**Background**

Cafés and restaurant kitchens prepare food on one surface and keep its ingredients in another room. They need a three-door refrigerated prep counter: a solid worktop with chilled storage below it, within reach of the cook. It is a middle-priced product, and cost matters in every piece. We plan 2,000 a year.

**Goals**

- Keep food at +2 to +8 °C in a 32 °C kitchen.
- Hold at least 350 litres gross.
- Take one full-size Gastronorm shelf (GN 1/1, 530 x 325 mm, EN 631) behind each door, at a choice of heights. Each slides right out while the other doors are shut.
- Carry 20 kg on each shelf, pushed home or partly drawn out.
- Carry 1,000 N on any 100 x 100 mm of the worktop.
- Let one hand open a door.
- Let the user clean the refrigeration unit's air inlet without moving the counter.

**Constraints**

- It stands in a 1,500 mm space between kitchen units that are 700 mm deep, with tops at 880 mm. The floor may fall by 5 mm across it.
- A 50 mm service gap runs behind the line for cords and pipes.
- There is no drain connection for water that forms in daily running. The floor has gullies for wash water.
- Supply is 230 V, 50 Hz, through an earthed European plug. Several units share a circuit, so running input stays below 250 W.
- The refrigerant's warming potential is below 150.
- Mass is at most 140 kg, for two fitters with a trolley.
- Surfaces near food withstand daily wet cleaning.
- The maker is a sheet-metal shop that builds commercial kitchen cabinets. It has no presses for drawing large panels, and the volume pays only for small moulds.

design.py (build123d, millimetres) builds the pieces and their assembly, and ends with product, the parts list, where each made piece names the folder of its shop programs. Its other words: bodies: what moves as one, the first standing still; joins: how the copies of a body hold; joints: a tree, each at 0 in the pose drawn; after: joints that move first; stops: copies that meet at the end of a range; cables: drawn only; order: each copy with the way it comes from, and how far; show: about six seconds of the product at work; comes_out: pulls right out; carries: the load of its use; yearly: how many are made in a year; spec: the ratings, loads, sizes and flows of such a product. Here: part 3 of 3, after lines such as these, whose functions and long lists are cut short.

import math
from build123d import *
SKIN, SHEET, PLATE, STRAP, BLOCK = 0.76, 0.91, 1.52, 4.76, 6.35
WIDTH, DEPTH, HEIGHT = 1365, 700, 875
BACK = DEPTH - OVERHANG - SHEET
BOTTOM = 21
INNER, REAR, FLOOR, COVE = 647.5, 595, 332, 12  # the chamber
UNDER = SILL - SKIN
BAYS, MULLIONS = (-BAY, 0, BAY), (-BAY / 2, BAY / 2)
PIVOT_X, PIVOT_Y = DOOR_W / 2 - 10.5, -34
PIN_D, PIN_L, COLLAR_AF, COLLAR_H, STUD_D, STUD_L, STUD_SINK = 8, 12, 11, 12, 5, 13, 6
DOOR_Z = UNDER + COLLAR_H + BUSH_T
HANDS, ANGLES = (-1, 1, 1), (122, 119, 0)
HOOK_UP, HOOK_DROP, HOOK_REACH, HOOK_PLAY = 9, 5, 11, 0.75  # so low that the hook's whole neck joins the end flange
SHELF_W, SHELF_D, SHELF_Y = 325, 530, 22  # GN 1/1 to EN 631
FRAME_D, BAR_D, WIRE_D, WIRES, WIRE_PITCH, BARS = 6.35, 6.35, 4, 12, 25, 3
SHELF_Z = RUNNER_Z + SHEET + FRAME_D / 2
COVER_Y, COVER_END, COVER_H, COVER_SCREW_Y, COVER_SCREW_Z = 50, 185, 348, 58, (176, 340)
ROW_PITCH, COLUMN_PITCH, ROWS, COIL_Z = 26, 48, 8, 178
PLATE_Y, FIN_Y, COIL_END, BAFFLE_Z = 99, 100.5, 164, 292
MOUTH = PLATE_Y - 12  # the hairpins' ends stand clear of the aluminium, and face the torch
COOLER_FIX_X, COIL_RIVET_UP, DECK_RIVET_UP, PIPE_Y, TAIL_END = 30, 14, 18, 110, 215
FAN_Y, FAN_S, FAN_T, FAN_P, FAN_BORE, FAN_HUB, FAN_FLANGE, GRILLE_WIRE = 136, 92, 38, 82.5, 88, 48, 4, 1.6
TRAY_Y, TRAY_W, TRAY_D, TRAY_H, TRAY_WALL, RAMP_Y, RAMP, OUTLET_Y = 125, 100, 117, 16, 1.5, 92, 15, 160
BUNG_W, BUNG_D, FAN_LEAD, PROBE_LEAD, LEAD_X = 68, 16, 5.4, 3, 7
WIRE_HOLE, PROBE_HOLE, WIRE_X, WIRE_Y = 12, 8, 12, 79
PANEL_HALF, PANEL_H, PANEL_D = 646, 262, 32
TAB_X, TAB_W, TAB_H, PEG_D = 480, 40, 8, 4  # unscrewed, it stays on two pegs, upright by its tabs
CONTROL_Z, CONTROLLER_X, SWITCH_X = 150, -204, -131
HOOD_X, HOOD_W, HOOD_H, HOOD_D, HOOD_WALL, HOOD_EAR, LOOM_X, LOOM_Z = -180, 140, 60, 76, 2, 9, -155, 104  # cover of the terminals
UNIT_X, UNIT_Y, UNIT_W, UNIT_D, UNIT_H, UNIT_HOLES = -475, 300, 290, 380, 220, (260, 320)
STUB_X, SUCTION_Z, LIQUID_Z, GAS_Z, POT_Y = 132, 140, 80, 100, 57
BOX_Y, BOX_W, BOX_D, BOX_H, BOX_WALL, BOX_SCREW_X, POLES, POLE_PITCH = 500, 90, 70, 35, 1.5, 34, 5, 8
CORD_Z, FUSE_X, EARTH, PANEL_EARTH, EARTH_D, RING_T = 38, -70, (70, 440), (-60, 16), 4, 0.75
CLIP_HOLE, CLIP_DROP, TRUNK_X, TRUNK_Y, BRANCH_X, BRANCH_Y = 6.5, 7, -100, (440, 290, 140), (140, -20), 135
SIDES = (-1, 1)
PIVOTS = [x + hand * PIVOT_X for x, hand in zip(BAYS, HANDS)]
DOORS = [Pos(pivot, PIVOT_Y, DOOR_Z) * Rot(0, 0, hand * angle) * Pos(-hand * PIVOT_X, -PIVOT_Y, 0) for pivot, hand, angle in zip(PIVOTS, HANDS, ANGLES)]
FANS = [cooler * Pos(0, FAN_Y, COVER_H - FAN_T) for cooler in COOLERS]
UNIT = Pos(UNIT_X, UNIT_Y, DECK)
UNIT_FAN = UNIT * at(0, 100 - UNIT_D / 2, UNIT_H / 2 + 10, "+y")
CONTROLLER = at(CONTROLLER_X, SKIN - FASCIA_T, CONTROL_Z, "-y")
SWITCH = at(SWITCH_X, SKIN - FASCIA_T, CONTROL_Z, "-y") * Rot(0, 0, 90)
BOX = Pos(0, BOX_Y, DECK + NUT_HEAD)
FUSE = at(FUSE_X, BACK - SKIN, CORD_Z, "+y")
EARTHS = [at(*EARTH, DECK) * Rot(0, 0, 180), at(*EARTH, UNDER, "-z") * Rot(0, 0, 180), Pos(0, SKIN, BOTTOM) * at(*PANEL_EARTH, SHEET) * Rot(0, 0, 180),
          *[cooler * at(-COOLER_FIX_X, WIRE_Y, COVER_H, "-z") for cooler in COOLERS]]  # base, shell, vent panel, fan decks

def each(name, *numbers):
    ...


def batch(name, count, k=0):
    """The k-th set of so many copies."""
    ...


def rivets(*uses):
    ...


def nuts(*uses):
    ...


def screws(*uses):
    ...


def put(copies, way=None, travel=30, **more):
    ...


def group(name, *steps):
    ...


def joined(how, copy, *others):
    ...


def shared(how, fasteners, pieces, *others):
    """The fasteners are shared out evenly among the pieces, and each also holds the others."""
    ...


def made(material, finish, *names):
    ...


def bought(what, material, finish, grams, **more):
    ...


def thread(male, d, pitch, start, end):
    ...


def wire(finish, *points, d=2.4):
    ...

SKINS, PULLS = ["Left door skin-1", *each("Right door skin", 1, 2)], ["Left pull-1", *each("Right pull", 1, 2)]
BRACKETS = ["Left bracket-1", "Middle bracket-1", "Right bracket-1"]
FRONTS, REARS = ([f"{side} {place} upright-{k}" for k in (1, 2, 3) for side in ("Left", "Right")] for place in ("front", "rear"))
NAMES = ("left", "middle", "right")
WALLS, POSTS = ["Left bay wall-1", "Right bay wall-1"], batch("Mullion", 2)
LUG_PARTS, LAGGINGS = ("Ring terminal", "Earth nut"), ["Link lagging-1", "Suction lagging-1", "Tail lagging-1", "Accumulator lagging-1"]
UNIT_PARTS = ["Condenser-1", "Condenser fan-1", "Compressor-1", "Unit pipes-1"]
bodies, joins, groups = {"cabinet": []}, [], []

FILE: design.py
# Joins: solder is a braze by torch, but soft solder along the capillary and the hot-gas loop; stake a set blind rivet; crimp a set rivet nut, or a tube expanded in its hole;
# press a clinched stud, peg or nut, or a fit in rubber; glue the foam's own bond where a core is poured, polyurethane sealant under the top and round a mullion's core,
# silicone at a wet or sealing seam, solvent cement on a drain, and bonding tape elsewhere

for k, name in enumerate(NAMES):  # doors and shelves
    skin, pull, liner, core, frame = SKINS[k], PULLS[k], f"Door liner-{k + 1}", f"Door core-{k + 1}", f"Shelf frame-{k + 1}"
    longs, shorts, bushes = batch("Long gasket", 2, k), batch("Short gasket", 2, k), batch("Bush", 2, k)
    bars, wires, stop = batch("Shelf bar", BARS, k), batch("Shelf wire", WIRES, k), f"Shelf stop-{k + 1}"
    magnets, plate = batch("Long magnet", 2, k) + batch("Short magnet", 2, k), f"Door plate-{k + 1}"
    retainers = batch("Long retainer", 2, k) + batch("Short retainer", 2, k)
    bodies[f"{name} door"] = [skin, pull, plate, liner, core, *retainers, *longs, *shorts, *magnets, *bushes]
    bodies[f"{name} shelf"] = [frame, *bars, *wires, stop]
    joins += joined("weld", skin, pull, plate) + joined("glue", core, skin, liner, *retainers) + joined("snap", bushes[0], plate) + joined("snap", bushes[1], pull)
    joins += joined("weld", longs[0], *shorts) + joined("weld", longs[1], *shorts)  # the mitres are welded on a hot blade
    for gasket, retainer in zip(longs + shorts, retainers):  # the magnets are only shut in
        joins += joined("snap", gasket, retainer) + joined("glue", retainer, liner)
    joins += joined("weld", frame, *bars, *wires, stop) + [[bar, w, "weld"] for bar in bars for w in wires]  # resistance welds
    across, out = (list(DOORS[k].x_axis.direction), list(DOORS[k].y_axis.direction))
    groups += [
        group(f"{name} gasket", put(longs[0]), put(magnets[0], "+z", 520), put(shorts[0], "-z"), put(shorts[1], "+z"), put(magnets[2:], across, 420),
              group(f"{name} strip", put(longs[1]), put(magnets[1], "+z", 520)), put(f"@{name} strip", across, 40)),
        group(f"{name} door", put(skin), put(plate, path=[[0, 0, 20], [-40 * HANDS[k] * a for a in across], [60 * a for a in out]]), put(pull, "+z"),
              put(bushes[0], "-z"), put(bushes[1], "+z"), put(retainers[:2], out, 20), put(retainers[2:], out, 20),
              put(core, in_place="poured"), put(liner, out, 20), put(f"@{name} gasket", out, 20)),  # the liner is clamped on before the foam rises
        group(f"{name} bracket", put(BRACKETS[k]), put(f"Hinge pin-{2 * k + 1}", "+z"), put(f"Pin nut-{k + 1}", "-z")),
        group(f"{name} shelf", put(frame), put(bars, "+z"), put(wires, "+z"), put(stop, "+z"))]

for k, name in enumerate(("left", "right")):  # mullions and coolers
    n = k + 1
    mullion, face, carriers, breaks = f"Mullion-{n}", f"Mullion face-{n}", each("Carrier", 2 * n, 2 * n + 1), each("Upright break", 2 * n, 2 * n + 1)
    hairpins, bends, tails = batch("Hairpin", ROWS, k), [*batch("Return bend", ROWS - 2, k), f"Cross bend-{n}"], batch("Tail", 2, k)
    columns = hairpins[:ROWS // 2], hairpins[ROWS // 2:]
    linked = [pair for column in columns for pair in zip(column, column[1:])] + [[column[-1] for column in columns]]
    laced = [f"Rear coil plate-{n}", f"Fin pack-{n}", f"Front coil plate-{n}"]
    bodies[f"{name} fan"] = [f"Fan rotor-{n}"]
    joins += joined("weld", mullion, *carriers) + joined("glue", mullion, *breaks, "Liner-1") + joined("glue", face, *breaks) + joined("glue", f"Mullion core-{n}", mullion, face)
    joins += [[hairpin, plate, "crimp"] for hairpin in hairpins for plate in laced]
    joins += [[bend, hairpin, "solder"] for bend, pair in zip(bends, linked) for hairpin in pair] + [[tail, column[0], "solder"] for tail, column in zip(tails, columns)]
    joins += joined("weld", f"Cover back-{n}", *batch("Cover side", 2, k))
    joins += joined("glue", f"Drip tray-{n}", "Liner-1", f"Drain pipe-{n}") + joined("glue", f"Bung-{n}", f"Drip tray-{n}", *tails)
    joins += joined("snap", f"Fan connector-{n}", laced[2]) + joined("weld", f"Liner end-{n}", f"Top angle-{n}")
    joins += joined("snap", f"Grommet-{n}", laced[2]) + joined("snap", f"Probe grommet-{n}", f"Fan deck-{n}") + joined("press", f"Probe-{n}", f"Probe grommet-{n}")
    groups += [
        group(f"{name} mullion", put(mullion), put(carriers[0], "-x"), put(carriers[1], "+x"), put(breaks, "-y", 40), put(f"Mullion core-{n}", "-y", 70), put(face, "-y")),
        group(f"{name} coil", put(laced[0]), put(laced[1], "-y"), put(laced[2], "-y"), put(hairpins, "+y", 100), put(bends, "-y"), put(tails, "-y", 50),
              put(f"Grommet-{n}", "+z"), put(f"Fan connector-{n}", "+z")),
        group(f"{name} cover", put(f"Cover back-{n}"), put(batch("Cover side", 2, k), "-y")),
        group(f"{name} deck", put(f"Fan deck-{n}"), put(f"Earth stud-{n + 3}", "+z"), *[put(f"{part}-{n + 3}", "-z") for part in LUG_PARTS],
              put([f"Fan frame-{n}", f"Fan rotor-{n}"], "-z"), put(f"Fan grille-{n}", "+z"), put(batch("Fan screw", 4, k), "+z"),
              *[put(batch("Fan nut", 2, 2 * k + i), path=[[0, 0, -8], [30 * s, 0, 0]]) for i, s in enumerate(SIDES)], put(f"Probe grommet-{n}", "+z"), put(f"Probe-{n}", "+z")),
        group(f"{name} wall", put(WALLS[k]), put(batch("Gusset", 4, k), "-x" if k else "+x"))]
    joins += joined("weld", WALLS[k], *batch("Gusset", 4, k))

SHELL = ["Left side-1", "Right side-1", "Back-1", *WALLS, "Face rail-1"]
joins += [  # shell spot welded, liner TIG welded; the seams that a gasket crosses are filled flush with silicone
    *joined("weld", "Back-1", *SHELL[:2], *SHELL[3:]), *joined("weld", SHELL[0], SHELL[3]), *joined("weld", SHELL[1], SHELL[4]),
    *joined("weld", "Liner-1", *batch("Liner end", 2)), *joined("weld", "Liner end-1", "Carrier-1"), *joined("weld", "Liner end-2", "Carrier-6"),
    *joined("glue", "Upright break-1", "Liner end-1", SHELL[0]), *joined("glue", "Upright break-6", "Liner end-2", SHELL[1]), *joined("glue", "Long break-1", "Liner-1", "Face rail-1"),
    *joined("glue", "Body core-1", *SHELL, "Liner-1", *batch("Liner end", 2)),
    *joined("glue", SHELL[0], "Magnet strip-1", "Tapping plate-1"), *joined("glue", SHELL[1], "Magnet strip-2", "Tapping plate-2"), *joined("glue", "Face rail-1", "Tapping plate-3"),
    *joined("glue", "Long break-2", "Beam-1", "Face rail-2"), *joined("glue", "Beam core-1", "Beam-1", "Face rail-2"),
    *joined("weld", "Worktop-1", "Ceiling-1"), *joined("glue", "Top core-1", "Worktop-1", "Ceiling-1"), *joined("glue", "Ceiling-1", *batch("Tapping plate", 3, 1)),
    *joined("glue", "Ceiling-1", "Liner-1", *batch("Top angle", 2), "Beam-1", "Face rail-2", "Body core-1", "Beam core-1"), *joined("snap", "Cap-3", "Ceiling-1"),
    *shared("stake", batch("Front rivet", 18), FRONTS), *shared("stake", batch("Front rivet", 18), batch("Carrier", 6)), *shared("stake", rivets("uprights"), REARS, "Liner-1"),
    *shared("stake", rivets("mullion feet"), POSTS, "Liner-1"), *shared("stake", rivets("mullion heads"), POSTS, "Beam-1"),
    *shared("stake", rivets("left of beam", "right of beam"), batch("Liner end", 2), "Beam-1"), *shared("stake", batch("Base rivet", 6), WALLS, "Base-1"),
    *shared("stake", rivets("coils"), POSTS), *shared("stake", rivets("coils"), batch("Front coil plate", 2)),
    *shared("stake", rivets("decks"), POSTS), *shared("stake", rivets("decks"), batch("Fan deck", 2)),
    *shared("stake", rivets("ends of top"), batch("Top angle", 2), "Ceiling-1"), *shared("stake", batch("Base rivet", 6, 1), ["Pan bed-1"], "Base-1"),
    *shared("stake", rivets("front of top"), ["Beam-1"], "Ceiling-1"), *shared("stake", rivets("rear of top"), ["Worktop-1"], "Back-1"),
    *[join for use in ("left of covers", "right of covers") for join in shared("crimp", nuts(use), POSTS)], *shared("crimp", nuts("ends of guard"), SHELL[:2]),
    *joined("crimp", "Base-1", *batch("Foot nut", 4), *nuts("foot of guard", "shield", "box", "panel")), *joined("glue", "Floor drain-1", "Liner-1", "Waste pipe-1"),
    *joined("solder", "Capillary-1", "Unit pipes-1", "Suction line-1", "Capillary plug-1"), *joined("solder", "Capillary plug-1", "Tail-1"),
    *joined("solder", "Link pipe-1", "Tail-2", "Tail-3"), *joined("solder", "Accumulator-1", "Tail-4"), *joined("solder", "Suction line-1", "Accumulator-1", "Unit pipes-1"),
    *joined("solder", "Hot gas loop-1", "Unit pipes-1", "Pan bed-1"), *joined("rests", "Pan-1", "Pan bed-1"), *joined("press", "Drain stopper-1", "Floor drain-1"),
    *shared("glue", LAGGINGS, ["Link pipe-1", "Suction line-1", "Tail-1", "Accumulator-1"]), *shared("tie", batch("Tie", 2), LAGGINGS[:1], LAGGINGS[1]),
    *shared("press", batch("Earth stud", 5), ["Base-1", "Back-1", "Vent panel-1", *batch("Fan deck", 2)]), *shared("press", batch("Peg", 6), ["Pan bed-1", "Pan bed-1", "Base-1"]),
    *shared("press", batch("Unit nut", 4), ["Base-1"]), *joined("weld", "Vent panel-1", *batch("Weld stud", 3)), *joined("glue", "Shield seal-1", "Shield-1"),
    *[[part, "Base-1", "snap"] for part in ("Cord bush-1", "Fuse holder-1")], *shared("snap", batch("Cable clip", 5), ["Back-1"]),
    *joined("snap", "Box lid-1", "Junction box-1"), *joined("glue", "Vent panel-1", "Fascia-1"),
    *[[part, "Vent panel-1", "snap"] for part in ("Controller-1", "Switch housing-1", "Cap-1", "Cap-2")]]
bodies |= {"condenser fan": ["Condenser fan-1"], "rocker": ["Switch rocker-1"]}

order = [
    *groups,
    put("Back-1"), put("Earth stud-2", "+z"), put(SHELL[0], "-x", 40), put(SHELL[1], "+x", 40), put("@left wall", "-z", 270), put("@right wall", "-z", 270),
    put("Face rail-1", "-y", 40), put(batch("Tapping plate", 2), "+z", 640), put("Tapping plate-3", path=[[0, 0, 2], [0, 15, 0], [0, 0, 60]]), put(batch("Cable clip", 5), "-z"),
    group("chamber", put("Liner-1"), put(batch("Liner end", 2), "+z"), put("Carrier-1", "+x"), put("Carrier-6", "-x"), put(batch("Top angle", 2), "+z"),
          put("Long break-1", "-y", 40), put(each("Upright break", 1, 6), "-y", 40)),
    put("@chamber", path=[[0, 12, 0], [0, 0, 520]]), put("Body core-1", in_place="poured"), put(batch("Magnet strip", 2), "-y"), put(nuts("ends of guard"), "+y"),
    *[put(f"{part}-2", "-z") for part in LUG_PARTS],
    put("@left mullion", "+z", 520), put("@right mullion", "+z", 520), put(rivets("mullion feet"), "+z"),
    put([*batch("Drip tray", 2), "Floor drain-1"], "+z", 520), put([*batch("Drain pipe", 2), "Waste pipe-1"], "-z", 60),
    group("beam", put("Beam-1"), put("Long break-2", "-y", 40), put("Face rail-2", "-y", 40), put("Beam core-1", in_place="poured")),
    put("@beam", "+z", 60), *[put(rivets(f"{name} of beam"), path=[[-30 * s, 0, 0], [0, 30, 0], [0, 0, 60]]) for name, s in zip(("left", "right"), SIDES)],
    put(rivets("mullion heads"), "+y"), put(nuts("left of covers"), "-x"), put(nuts("right of covers"), "+x"),
    *[put(f"@{name} coil", path=[[0, 2, 0], [0, 0, FLOOR + TRAY_H - TAIL_END + 3], [0, 40, 0], [0, 0, 500]]) for name in ("left", "right")], put(rivets("coils"), "+y"),
    *[put(REARS[k::2], path=[[0, -20, 0], [-25 * s, 0, 0], [0, -600, 0]]) for k, s in enumerate(SIDES)],
    put(rivets("uprights"), "-y"), put(FRONTS, "-y", 60), put(batch("Front rivet", 18), "-y"),
    put(["Link pipe-1", "Capillary plug-1"], "-z"),
    group(
        "machine", put("Base-1"), put(batch("Foot nut", 4), "-z"), put(nuts("shield", "box"), "+z"), put(nuts("foot of guard"), "+y"), put(nuts("panel"), "-y"),
        put(batch("Unit nut", 4), "-z"), put(each("Peg", 5, 6), "+y"),
        put("Earth stud-1", "-z"), *[put(f"{part}-1", "+z") for part in LUG_PARTS],
        *[step for k in range(1, 5) for step in (group(f"foot {k}", put(f"Foot-{k}"), put(f"Lock nut-{k}", "+z", 50)), put(f"@foot {k}", "-z", 50))],
        put(UNIT_PARTS, "+z", 60), *[put(batch("Unit bolt", 2, k), path=[[0, 0, 20], [40 * s, 0, 0], [0, 0, 250]]) for k, s in enumerate(SIDES)],
        group("bed", put("Pan bed-1"), put(batch("Peg", 4), "-z"), put("Hot gas loop-1", path=[[0, 0, -100], [0, -300, 0]])),
        put("@bed", path=[[12, 0, 0], [0, 0, 250]]), put(batch("Base rivet", 6, 1), "-z"),
        group("exchanger", put("Suction line-1"), put("Accumulator-1", "+z"), put("Capillary-1", path=[[0, 0, -5], [0, 40, 0], [0, 0, -250]])),
        put("@exchanger", path=[[0, 15, 0], [0, 0, 250]]),
        group("shield", put("Shield-1"), put("Shield seal-1", "+y")), put("@shield", "+z", 260), put(screws("shield"), "+z"), put(["Junction box-1", "Terminal strip-1"], "+z"), put(screws("box"), "+z", 50),
        put(["Cord bush-1", "Fuse holder-1"], "+y", 50), put("Plug-1", "+y"), put("Box lid-1", "+z")),
    put("@machine", "-z", 270), put(batch("Base rivet", 6), "-z"), put(LAGGINGS, in_place="wound"), put(batch("Tie", 2), in_place="tied"),
    *[put(f"@{name} deck", path=[[0, 0, 45], [0, 40, 0], [0, 0, 200]]) for name in ("left", "right")], put(rivets("decks"), "+y"), put(batch("Bung", 2), in_place="poured"),
    put("Rear guard-1", "+y"), put(screws("ends of guard", "foot of guard"), "+y"),
    group("top", put("Ceiling-1"), put(batch("Tapping plate", 3, 1), "+z"), put(each("Hinge pin", 2, 4, 6), "-z"), put("Worktop-1", "+z", 60), put("Top core-1", in_place="poured"),
          put("Cap-3", "-z")),
    put("@top", "+z", 60), put(rivets("rear of top"), "+y"), put(rivets("front of top", "ends of top"), "-z"),
    *[put(f"@{name} cover", path=[[0, 150, 0], [-130 * s, 0, 0], [0, 0, 5], [0, -400, 0]]) for name, s in zip(("left", "right"), SIDES)],
    put(screws("left of covers"), "-x"), put(screws("right of covers"), "+x"), put("Drain stopper-1", "+z"),
    *[put(batch(name, 3), path=[[0, 0, HOOK_DROP + 0.3], [-s * (HOOK_REACH + 2), 0, 0], [0, -570, 0]]) for name, s in zip(("Left runner", "Runner"), SIDES)],
    *[put(f"@{name} shelf", "-y", 570) for name in NAMES],
    *[step for name, hinge_screws, way in (("left", 0, "-y"), ("right", 1, "-y"), ("middle", 2, "-z")) for step in (  # these screws and the upper pins have thread locker
        put(f"@{name} door", path=[[0, 0, -13], [0, -80, 0]]), put(f"@{name} bracket", "-z", 40), put(batch("Hinge screw", 2, hinge_screws), way, 15))],
    put("Pan-1", path=[[0, 0, 10], [0, -340, 0]]),
    group("panel", put("Vent panel-1"), put(batch("Weld stud", 3), "+y"), put("Earth stud-3", "-z"), *[put(f"{part}-3", path=[[0, 0, 25], [0, 40, 0]]) for part in LUG_PARTS],
          put("Fascia-1", "-y"), put("Controller-1", "-y", 70), put(["Switch housing-1", "Switch rocker-1"], "-y"),
          put(["Terminal cover-1", "Loom clip-1"], "+y", 80), put(batch("Stud nut", 3), "+y", 80)),
    put("@panel", turn={"at": [0, PANEL_D / 2, BOTTOM + PANEL_H], "axis": [-1, 0, 0], "angle": 2}, path=[[0, 0, -TAB_H], [0, -110, 0]]),  # tabs first, then onto the pegs
    put(screws("panel"), "-y"), put(batch("Cap", 2), "-y")]

# Wiring: cord, terminal strip, fuse in the live core, two-pole switch, controller; from there the compressor through its relay, and both fans.
# The strip's three earth poles are linked; base, shell, vent panel, each fan deck and the compressor have a wire of their own
LIVE, NEUTRAL, GROUND = "brown plastic", "blue plastic", "#8fb828 plastic"
STRIP_IN, STRIP_OUT = ([tuple((BOX * Pos(POLE_PITCH * (k - POLES // 2), s * 8, BOX_WALL + 4)).position) for k in range(POLES)] for s in (1, -1))
TABS_IN, TABS_OUT = ([tuple((SWITCH * Pos(x, 5.5 * s, -25)).position) for s in SIDES] for x in (0, 10))
FUSE_TABS, LUGS = [tuple((FUSE * Pos(4 * s, 0, -38)).position) for s in SIDES], [tuple((face * Pos(17, 0, 2)).position) for face in EARTHS]
TERMINALS = [tuple((CONTROLLER * Pos(5 * k - 22.5, -6, -60)).position) for k in range(10)]  # relay L, N; fans L, N; two probes; supply L, N
MOTOR = [tuple((UNIT * Pos(12 * k, POT_Y + 101, 130)).position) for k in (-1, 0, 1)]
CORD_END, BOX_EXIT = (0, BOX_Y + 26, CORD_Z), [(0, BOX_Y - 28, CORD_Z), (0, BOX_Y - 45, CORD_Z)]
TRUNK = [(TRUNK_X, y + s * 8, UNDER - CLIP_DROP) for y in TRUNK_Y for s in (1, -1)]  # through the clips, over the pan, from the rear
BRANCH = [(x + s * 8, BRANCH_Y, UNDER - CLIP_DROP) for x in BRANCH_X for s in (1, -1)]
RISE = [(TRUNK_X + 30, BOX_Y - 50, 120), (TRUNK_X, BOX_Y - 30, UNDER - 30)]
SLACK = [(TRUNK_X, 105, 250), (TRUNK_X + 20, 45, 215), (TRUNK_X + 25, 45, 60), (LOOM_X + 20, 30, 50)]  # so that the panel can be laid down
LOOM = [*[(LOOM_X, SKIN + SHEET + 4.7, LOOM_Z + dz) for dz in (-25, -8, 8, 22)], (LOOM_X, 35, CONTROL_Z - 16)]  # up through the clip, into the cover
TO_MOTOR = [(-300, 485, 215), (UNIT_X, 495, 170)]


def cores(colours, starts, via, ends, d=2.4):
    """Cores that lie side by side along one way."""
    return [wire(colour, start, *[(x + (k - 0.5) * d, y, z) for x, y, z in via], end, d=d) for k, (colour, start, end) in enumerate(zip(colours, starts, ends))]


def lead(x, s, start, d):
    """A sheathed lead: down in front of the coil, through the bung, to the front end of the trunk."""
    way = [(x + s * WIRE_X, WIRE_Y, FLOOR + BAFFLE_Z - 17), *[(x + s * LEAD_X, y, FLOOR + z) for y, z in ((MOUTH, BAFFLE_Z - 35), (MOUTH, 60), (PIPE_Y, 32), (PIPE_Y, 18))],
           (x + s * LEAD_X, PIPE_Y, UNDER - 5), (x + s * LEAD_X, PIPE_Y + 22, UNDER - 35), (x - 20 * math.copysign(1, x), BRANCH_Y, UNDER - 30)]
    return wire("black plastic", *start, *way, *BRANCH * (x > 0), SPLIT, d=d)


SPLIT = (TRUNK_X - 15, BRANCH_Y - 20, UNDER - 25)  # where the leads' sheaths end
TO_CONTROLLER = [*SLACK, *LOOM, (LOOM_X - 8, 68, CONTROL_Z - 12)]
CONNECTORS = [[(x + WIRE_X, WIRE_Y, FLOOR + BAFFLE_Z + SHEET + z) for z in (-14, 36)] for x in MULLIONS]
cables = [
    wire("black rubber", (158, BACK + 60, 19.75), (60, BACK + 60, 25), (0, BACK + 20, CORD_Z), (0, BACK - 20, CORD_Z), CORD_END, d=7.2),
    *cores((LIVE, NEUTRAL, GROUND), [CORD_END] * 3, [], STRIP_IN),
    *[wire(GROUND, a, (a[0] + POLE_PITCH / 2, a[1] + 8, a[2]), b) for a, b in zip(STRIP_IN[2:], STRIP_IN[3:])],
    wire(GROUND, STRIP_OUT[2], *BOX_EXIT, (25, EARTH[1], 30), LUGS[0]),
    wire(GROUND, STRIP_OUT[2], *BOX_EXIT, (20, EARTH[1], 240), LUGS[1]),
    wire(GROUND, STRIP_OUT[3], *BOX_EXIT, *RISE, *TRUNK, *SLACK[:3], (TRUNK_X, 20, 35), LUGS[2]),
    wire(GROUND, STRIP_OUT[3], *BOX_EXIT, *RISE, *TO_MOTOR, MOTOR[2]),
    wire(LIVE, STRIP_OUT[0], *BOX_EXIT, (FUSE_X + 10, BOX_Y - 40, CORD_Z), (FUSE_X + 6, BOX_Y + 60, CORD_Z), FUSE_TABS[1]),
    wire(LIVE, FUSE_TABS[0], (FUSE_X - 6, BOX_Y + 60, CORD_Z), *RISE, *TRUNK, *SLACK, *LOOM, TABS_IN[0]),
    wire(NEUTRAL, STRIP_OUT[1], *BOX_EXIT, *RISE, *TRUNK, *SLACK, *LOOM, TABS_IN[1]),
    *cores((LIVE, NEUTRAL), TABS_OUT, [(SWITCH_X - 10, 50, 140), (SWITCH_X - 32, 68, 140)], TERMINALS[8:]),
    *cores((LIVE, NEUTRAL), TERMINALS, [*TO_CONTROLLER[::-1], *TRUNK[::-1], RISE[1], *TO_MOTOR], MOTOR),
    *[core for k, (x, (socket, plug)) in enumerate(zip(MULLIONS, CONNECTORS)) for core in (
        *cores((LIVE, NEUTRAL), [(x + 30 + s, FAN_Y - FAN_S / 2, FLOOR + COVER_H - FAN_T + 2) for s in SIDES], [(x + 26, WIRE_Y, plug[2] + 8)], [plug] * 2, 1.7),
        wire(GROUND, LUGS[3 + k], (x, WIRE_Y - 8, plug[2] + 8), plug, d=1.7), lead(x, 1, [socket], FAN_LEAD),
        *cores((LIVE, NEUTRAL), [SPLIT] * 2, TO_CONTROLLER, TERMINALS[2:], 1.7), wire(GROUND, STRIP_OUT[4], *BOX_EXIT, *RISE, *TRUNK, SPLIT, d=1.7),
        lead(x, -1, [(x, WIRE_Y, FLOOR + COVER_H - 10), (x - WIRE_X, WIRE_Y, FLOOR + BAFFLE_Z + 15)], PROBE_LEAD),
        *cores(["black plastic"] * 2, [SPLIT] * 2, TO_CONTROLLER, TERMINALS[4 + 2 * k:], 1.4))]]

STOPS = [("Left door skin-1", "Magnet strip-1", 212), ("Right pull-1", "Right pull-2", 144.5), ("Right door skin-2", "Magnet strip-2", 212)]  # what a door meets, wide open
CLEAR_OF_MIDDLE = {"middle door": 90 - ANGLES[1]}
UNIT_NAME = "hermetic condensing unit 290 x 380 x 220 with fan, drier and overload protector; R600a, 230 V 140 W, cools 280 W"
FAN_NAME = "sparkless EC axial fan 92 x 92 x 38, 230 V 5 W, 90 m3/h, potted to IP68"
SWITCH_NAME = "green illuminated rocker switch, double pole, 230 V 16 A, for a 30.2 x 22.2 cut-out"
BOX_NAME = "junction box 90 x 70 x 35 with 5-pole terminal strip, 450 V, 24 A"
NUT_NAME = "serrated flange nut M4, stainless A2"

product = {
    "name": "Three-door refrigerated prep counter",
    "yearly": 2000,
    "pieces": {
        **made("stainless steel 304", "stainless steel", "Worktop", "Ceiling", "Left side", "Right side", "Liner", "Liner end", "Beam", "Mullion", "Carrier", "Left front upright",
               "Right front upright", "Left rear upright", "Right rear upright", "Runner", "Left runner", "Top angle", "Left door skin", "Right door skin", "Left pull", "Right pull", "Left bracket",
               "Middle bracket", "Right bracket", "Hinge pin", "Tapping plate", "Door plate", "Cover side", "Cover back", "Fan deck", "Vent panel"),
        **made("stainless steel 430", "stainless steel", "Face rail", "Mullion face", "Magnet strip"),
        **made("galvanised steel DX51D", "zinc steel", "Back", "Left bay wall", "Right bay wall", "Gusset", "Base", "Shield", "Pan bed", "Rear guard"),
        **made("foam", "#e6dca8 plastic", "Top core", "Body core", "Beam core", "Mullion core", "Door core"),  # rigid polyurethane of 40 kg/m3
        **made("PVC", "#74787e plastic", "Upright break", "Long break", "Long retainer", "Short retainer", "Drain pipe", "Waste pipe"),
        **made("mild steel S235", "white paint", "Shelf frame", "Shelf bar", "Shelf wire", "Shelf stop"),
        **made("ABS", "#bcc0cf plastic", "Door liner"),
        **made("TPE", "#3e3f44 plastic", "Long gasket", "Short gasket"),
        **made("acetal (POM)", "light grey plastic", "Bush"),
        **made("aluminium 1050-H14", "aluminium", "Fin pack"),
        **made("aluminium 5052-H32", "aluminium", "Front coil plate", "Rear coil plate"),
        **made("copper", "copper", "Hairpin", "Return bend", "Cross bend", "Tail", "Link pipe", "Suction line", "Capillary", "Capillary plug", "Hot gas loop"),
        **made("ABS V0", "black plastic", "Terminal cover"),
        **made("ABS", "light grey plastic", "Drip tray", "Floor drain", "Pan"),
        **made("PC", "black plastic", "Fascia"),
        "Long magnet": bought("flexible magnet strip 10 x 3 x 497, mitred", "ferrite in rubber", "black rubber", 54),
        "Short magnet": bought("flexible magnet strip 10 x 3 x 389.5, mitred", "ferrite in rubber", "black rubber", 42),
        "Condenser": bought(UNIT_NAME, "zinc steel", "zinc steel", 4050),
        "Condenser fan": bought(UNIT_NAME, "aluminium", "aluminium", 103),
        "Compressor": bought(UNIT_NAME, "mild steel S235", "black steel", 6800),
        "Unit pipes": bought(UNIT_NAME, "copper", "copper", 547),
        "Fan frame": bought(FAN_NAME, "die-cast aluminium", "black paint", 200),
        "Fan rotor": bought(FAN_NAME, "steel hub with pa6 blades", "dark grey plastic", 103),
        "Fan grille": bought("wire finger guard for a 92 mm fan, holes at 82.5", "stainless steel 304", "stainless steel", 19),
        **{name: bought("self-adhesive foam pipe insulation tape 3 x 50, wound in three layers", "foam", "black rubber", grams)
           for name, grams in (("Link lagging", 24), ("Suction lagging", 38), ("Tail lagging", 3), ("Accumulator lagging", 9))},
        "Accumulator": bought("spun copper suction accumulator 38 x 85 with baffle, standpipe and oil hole, sockets 6.35 and 9.525", "copper", "copper", 80),
        "Bung": bought("polyurethane sealant, food safe, 55 ml", "polyurethane resin", "grey rubber", 65),
        "Shield seal": bought("self-adhesive foam strip 20 x 10", "foam", "black rubber", 8),
        "Drain stopper": bought("rubber drain stopper for a 9.5 mm bore", "rubber EPDM", "black rubber", 1.5),
        "Fan connector": bought("sealed 3-pole snap-in connector with its plug and a 3 x 0.5 mm2 lead, 250 V 5 A, IP68, for a 12 mm hole", "pa66 V0", "black plastic", 12),
        "Loom clip": bought("nylon P-clip for a 7 mm bundle, 10 wide", "pa66", "black plastic", 0.8),
        "Tie": bought("nylon tie wrap 3.6 wide, drawn tight", "pa66", "black plastic", 0.6, flexible=True),
        "Cable clip": bought("push-in cable clip for a 9 mm bundle and a 6.5 hole", "pa66", "white plastic", 1.2),
        "Fuse holder": bought("snap-in panel fuse holder 5 x 20, 250 V, with fuse T 5 A", "pa66 V0", "black plastic", 6),
        "Controller": bought("refrigeration controller 230 V 3 W, cut-out 71 x 29, relays for compressor (16 A) and fans, timed defrost, two NTC air probes", "ABS V0", "#26262a plastic", 150),
        "Probe": bought("NTC temperature probe 10k, 6 x 40", "pvc", "black plastic", 8),
        "Switch housing": bought(SWITCH_NAME, "pa66", "black plastic", 12),
        "Switch rocker": bought(SWITCH_NAME, "pc", "#3f9a58 plastic", 4),
        "Junction box": bought(BOX_NAME, "ABS V0", "light grey plastic", 35),
        "Terminal strip": bought(BOX_NAME, "pa6", "white plastic", 11),
        "Box lid": bought("snap-on lid for junction box 90 x 70", "ABS V0", "light grey plastic", 14),
        "Ring terminal": bought("earth ring terminal for an M4 stud and 0.5 to 1.5 mm2 wire", "copper, tinned", "tin", 0.6),
        "Cord bush": bought("snap-in strain relief bush for a 7.2 mm cord", "pa6", "black plastic", 1.6),
        "Plug": bought("moulded earthed plug CEE 7/7, 250 V 10 A, on a 3 x 1 mm2 cord", "pvc", "black plastic", 196),

        "Grommet": bought("rubber grommet for a 12 mm hole, 12 x 8, 1 mm panel", "rubber", "black rubber", 0.9),
        "Probe grommet": bought("rubber grommet for an 8 mm hole, 8 x 5, 1 mm panel", "rubber", "black rubber", 0.5),
        "Cap": bought("hole plug 12 mm, flat head 15.5, panel 0.8 to 3.2", "pa66", "grey plastic", 0.6),
        "Foot": bought("levelling foot, fixed base M10 x 40, base 40, 150 kg", "zinc steel", "black plastic", 34, threads=thread(True, 10, 1.5, 0, 40)),
        "Foot nut": bought("blind rivet nut M10, flat head, sheet 1-3.5, steel", "zinc steel", "zinc steel", 10.7, threads=thread(False, 10, 1.5, -10, -20)),
        "Rivet nut": bought("blind rivet nut M4, flat head, sheet 0.5-3, stainless A2", "stainless steel 304", "stainless steel", 1.4, threads=thread(False, 4, 0.7, -5.5, -10)),
        **{name: bought("closed-end blind rivet 3.2 x 8, dome, stainless A2, grip 1.5 to 3", "stainless steel 304", "stainless steel", 0.6, set=True)
           for name in ("Front rivet", "Frame rivet", "Rear rivet", "Base rivet")},
        **{name: bought(NUT_NAME, "stainless steel 304", "stainless steel", 1.5, threads=thread(False, 4, 0.7, 0, 4.6)) for name in ("Fan nut", "Earth nut", "Stud nut")},
        "Earth stud": bought("self-clinching stud M4 x 10 for thin sheet from 0.5, hardened stainless", "stainless steel 420", "stainless steel", 1,
                             threads=thread(True, EARTH_D, 0.7, 1.5, 10)),
        "Weld stud": bought("weld stud M4 x 10 with ignition tip, ISO 13918 PT, stainless A2", "stainless steel 304", "stainless steel", 1, threads=thread(True, 4, 0.7, 1, 10)),
        "Peg": bought("self-clinching pin 4 x 10, stainless", "stainless steel 420", "stainless steel", 1),
        "Unit nut": bought("self-clinching nut M8 for a 10.5 hole in sheet from 1.4", "zinc steel", "zinc steel", 8, threads=thread(False, 8, 1.25, -1.4, 5.5)),
        **{name: {"bought": "ISO7045 M4x12", "finish": "stainless steel"} for name in ("Screw", "Fan screw")},
        "Hinge screw": {"bought": "ISO7045 M5x12", "finish": "stainless steel"},
        "Pin nut": {"bought": "ISO7040 M5", "finish": "stainless steel"},
        "Lock nut": {"bought": "ISO4035 M10"},
        "Unit bolt": {"bought": "ISO4017 M8x12"}},
    "bodies": bodies,
    "joins": joins,
    "joints": [  # a door has no latch or stay: its gasket's magnets hold it shut, and on its upright pins it stays open where it is left
        *[{"name": f"{name} door", "type": "hinge", "on": "cabinet", "moves": f"{name} door", "at": [x, PIVOT_Y, DOOR_Z], "axis": [0, 0, hand],
           "range": [-angle, stop[2] - angle], "after": CLEAR_OF_MIDDLE if name == "right" else {}}
          for name, x, hand, angle, stop in zip(NAMES, PIVOTS, HANDS, ANGLES, STOPS)],
        *[{"name": f"{name} shelf", "type": "slide", "on": "cabinet", "moves": f"{name} shelf", "at": [x, SHELF_Y, SHELF_Z], "axis": [0, -1, 0],
           "range": [-0.5, SHELF_D], "comes_out": True, "after": CLEAR_OF_MIDDLE | {"right door": 120} if name == "right" else {}}
          for name, x in zip(NAMES, BAYS)],
        *[{"name": f"{name} fan", "type": "hinge", "on": "cabinet", "moves": f"{name} fan", "at": list(fan.position), "axis": [0, 0, 1]} for name, fan in zip(("left", "right"), FANS)],
        {"name": "condenser fan", "type": "hinge", "on": "cabinet", "moves": "condenser fan", "at": list(UNIT_FAN.position), "axis": [0, 1, 0]},
        {"name": "switch", "type": "hinge", "on": "cabinet", "moves": "rocker", "at": list((SWITCH * Pos(0, 0, 1.1)).position), "axis": [-1, 0, 0], "range": [0, 16]}],
    "stops": [
        *[{"joint": f"{name} door", "at": stop[2] - angle, "between": list(stop[:2])} for name, angle, stop in zip(NAMES, ANGLES, STOPS)],
        *[{"joint": f"{name} door", "at": -angle, "between": [f"Short gasket-{2 * k + 1}", "Face rail-1"]} for k, (name, angle) in enumerate(zip(NAMES, ANGLES))],
        *[{"joint": f"{name} shelf", "at": -0.5, "between": [f"Shelf frame-{k}", f"Runner-{k}"]} for k, name in enumerate(NAMES, 1)]],
    "cables": cables,
    "order": order,
    "show": [
        {"move": {"switch": 16}, "light": True, "seconds": 0.5},
        {"move": {"middle shelf": 250, "left fan": 360, "right fan": 360, "condenser fan": 360}, "seconds": 1.3},
        {"move": {"middle shelf": 0, "left fan": 720, "right fan": 720, "condenser fan": 720}, "seconds": 1.3},
        {"move": {"left door": -ANGLES[0], "middle door": -ANGLES[1]}, "seconds": 1.7},
        {"move": {"right door": 120}, "seconds": 1.2}],
    "carries": [*[{"on": batch("Shelf wire", WIRES, k), "newtons": 200} for k in range(3)], {"on": ["Worktop-1"], "newtons": 1000}],
    "spec": {"size": [None, None, HEIGHT], "volts": 230, "watts": 155}}
product["pieces"]["Hinge pin"]["threads"] = thread(True, STUD_D, 0.8, -STUD_L, -0.8)
product["pieces"]["Hairpin"]["set"] = True
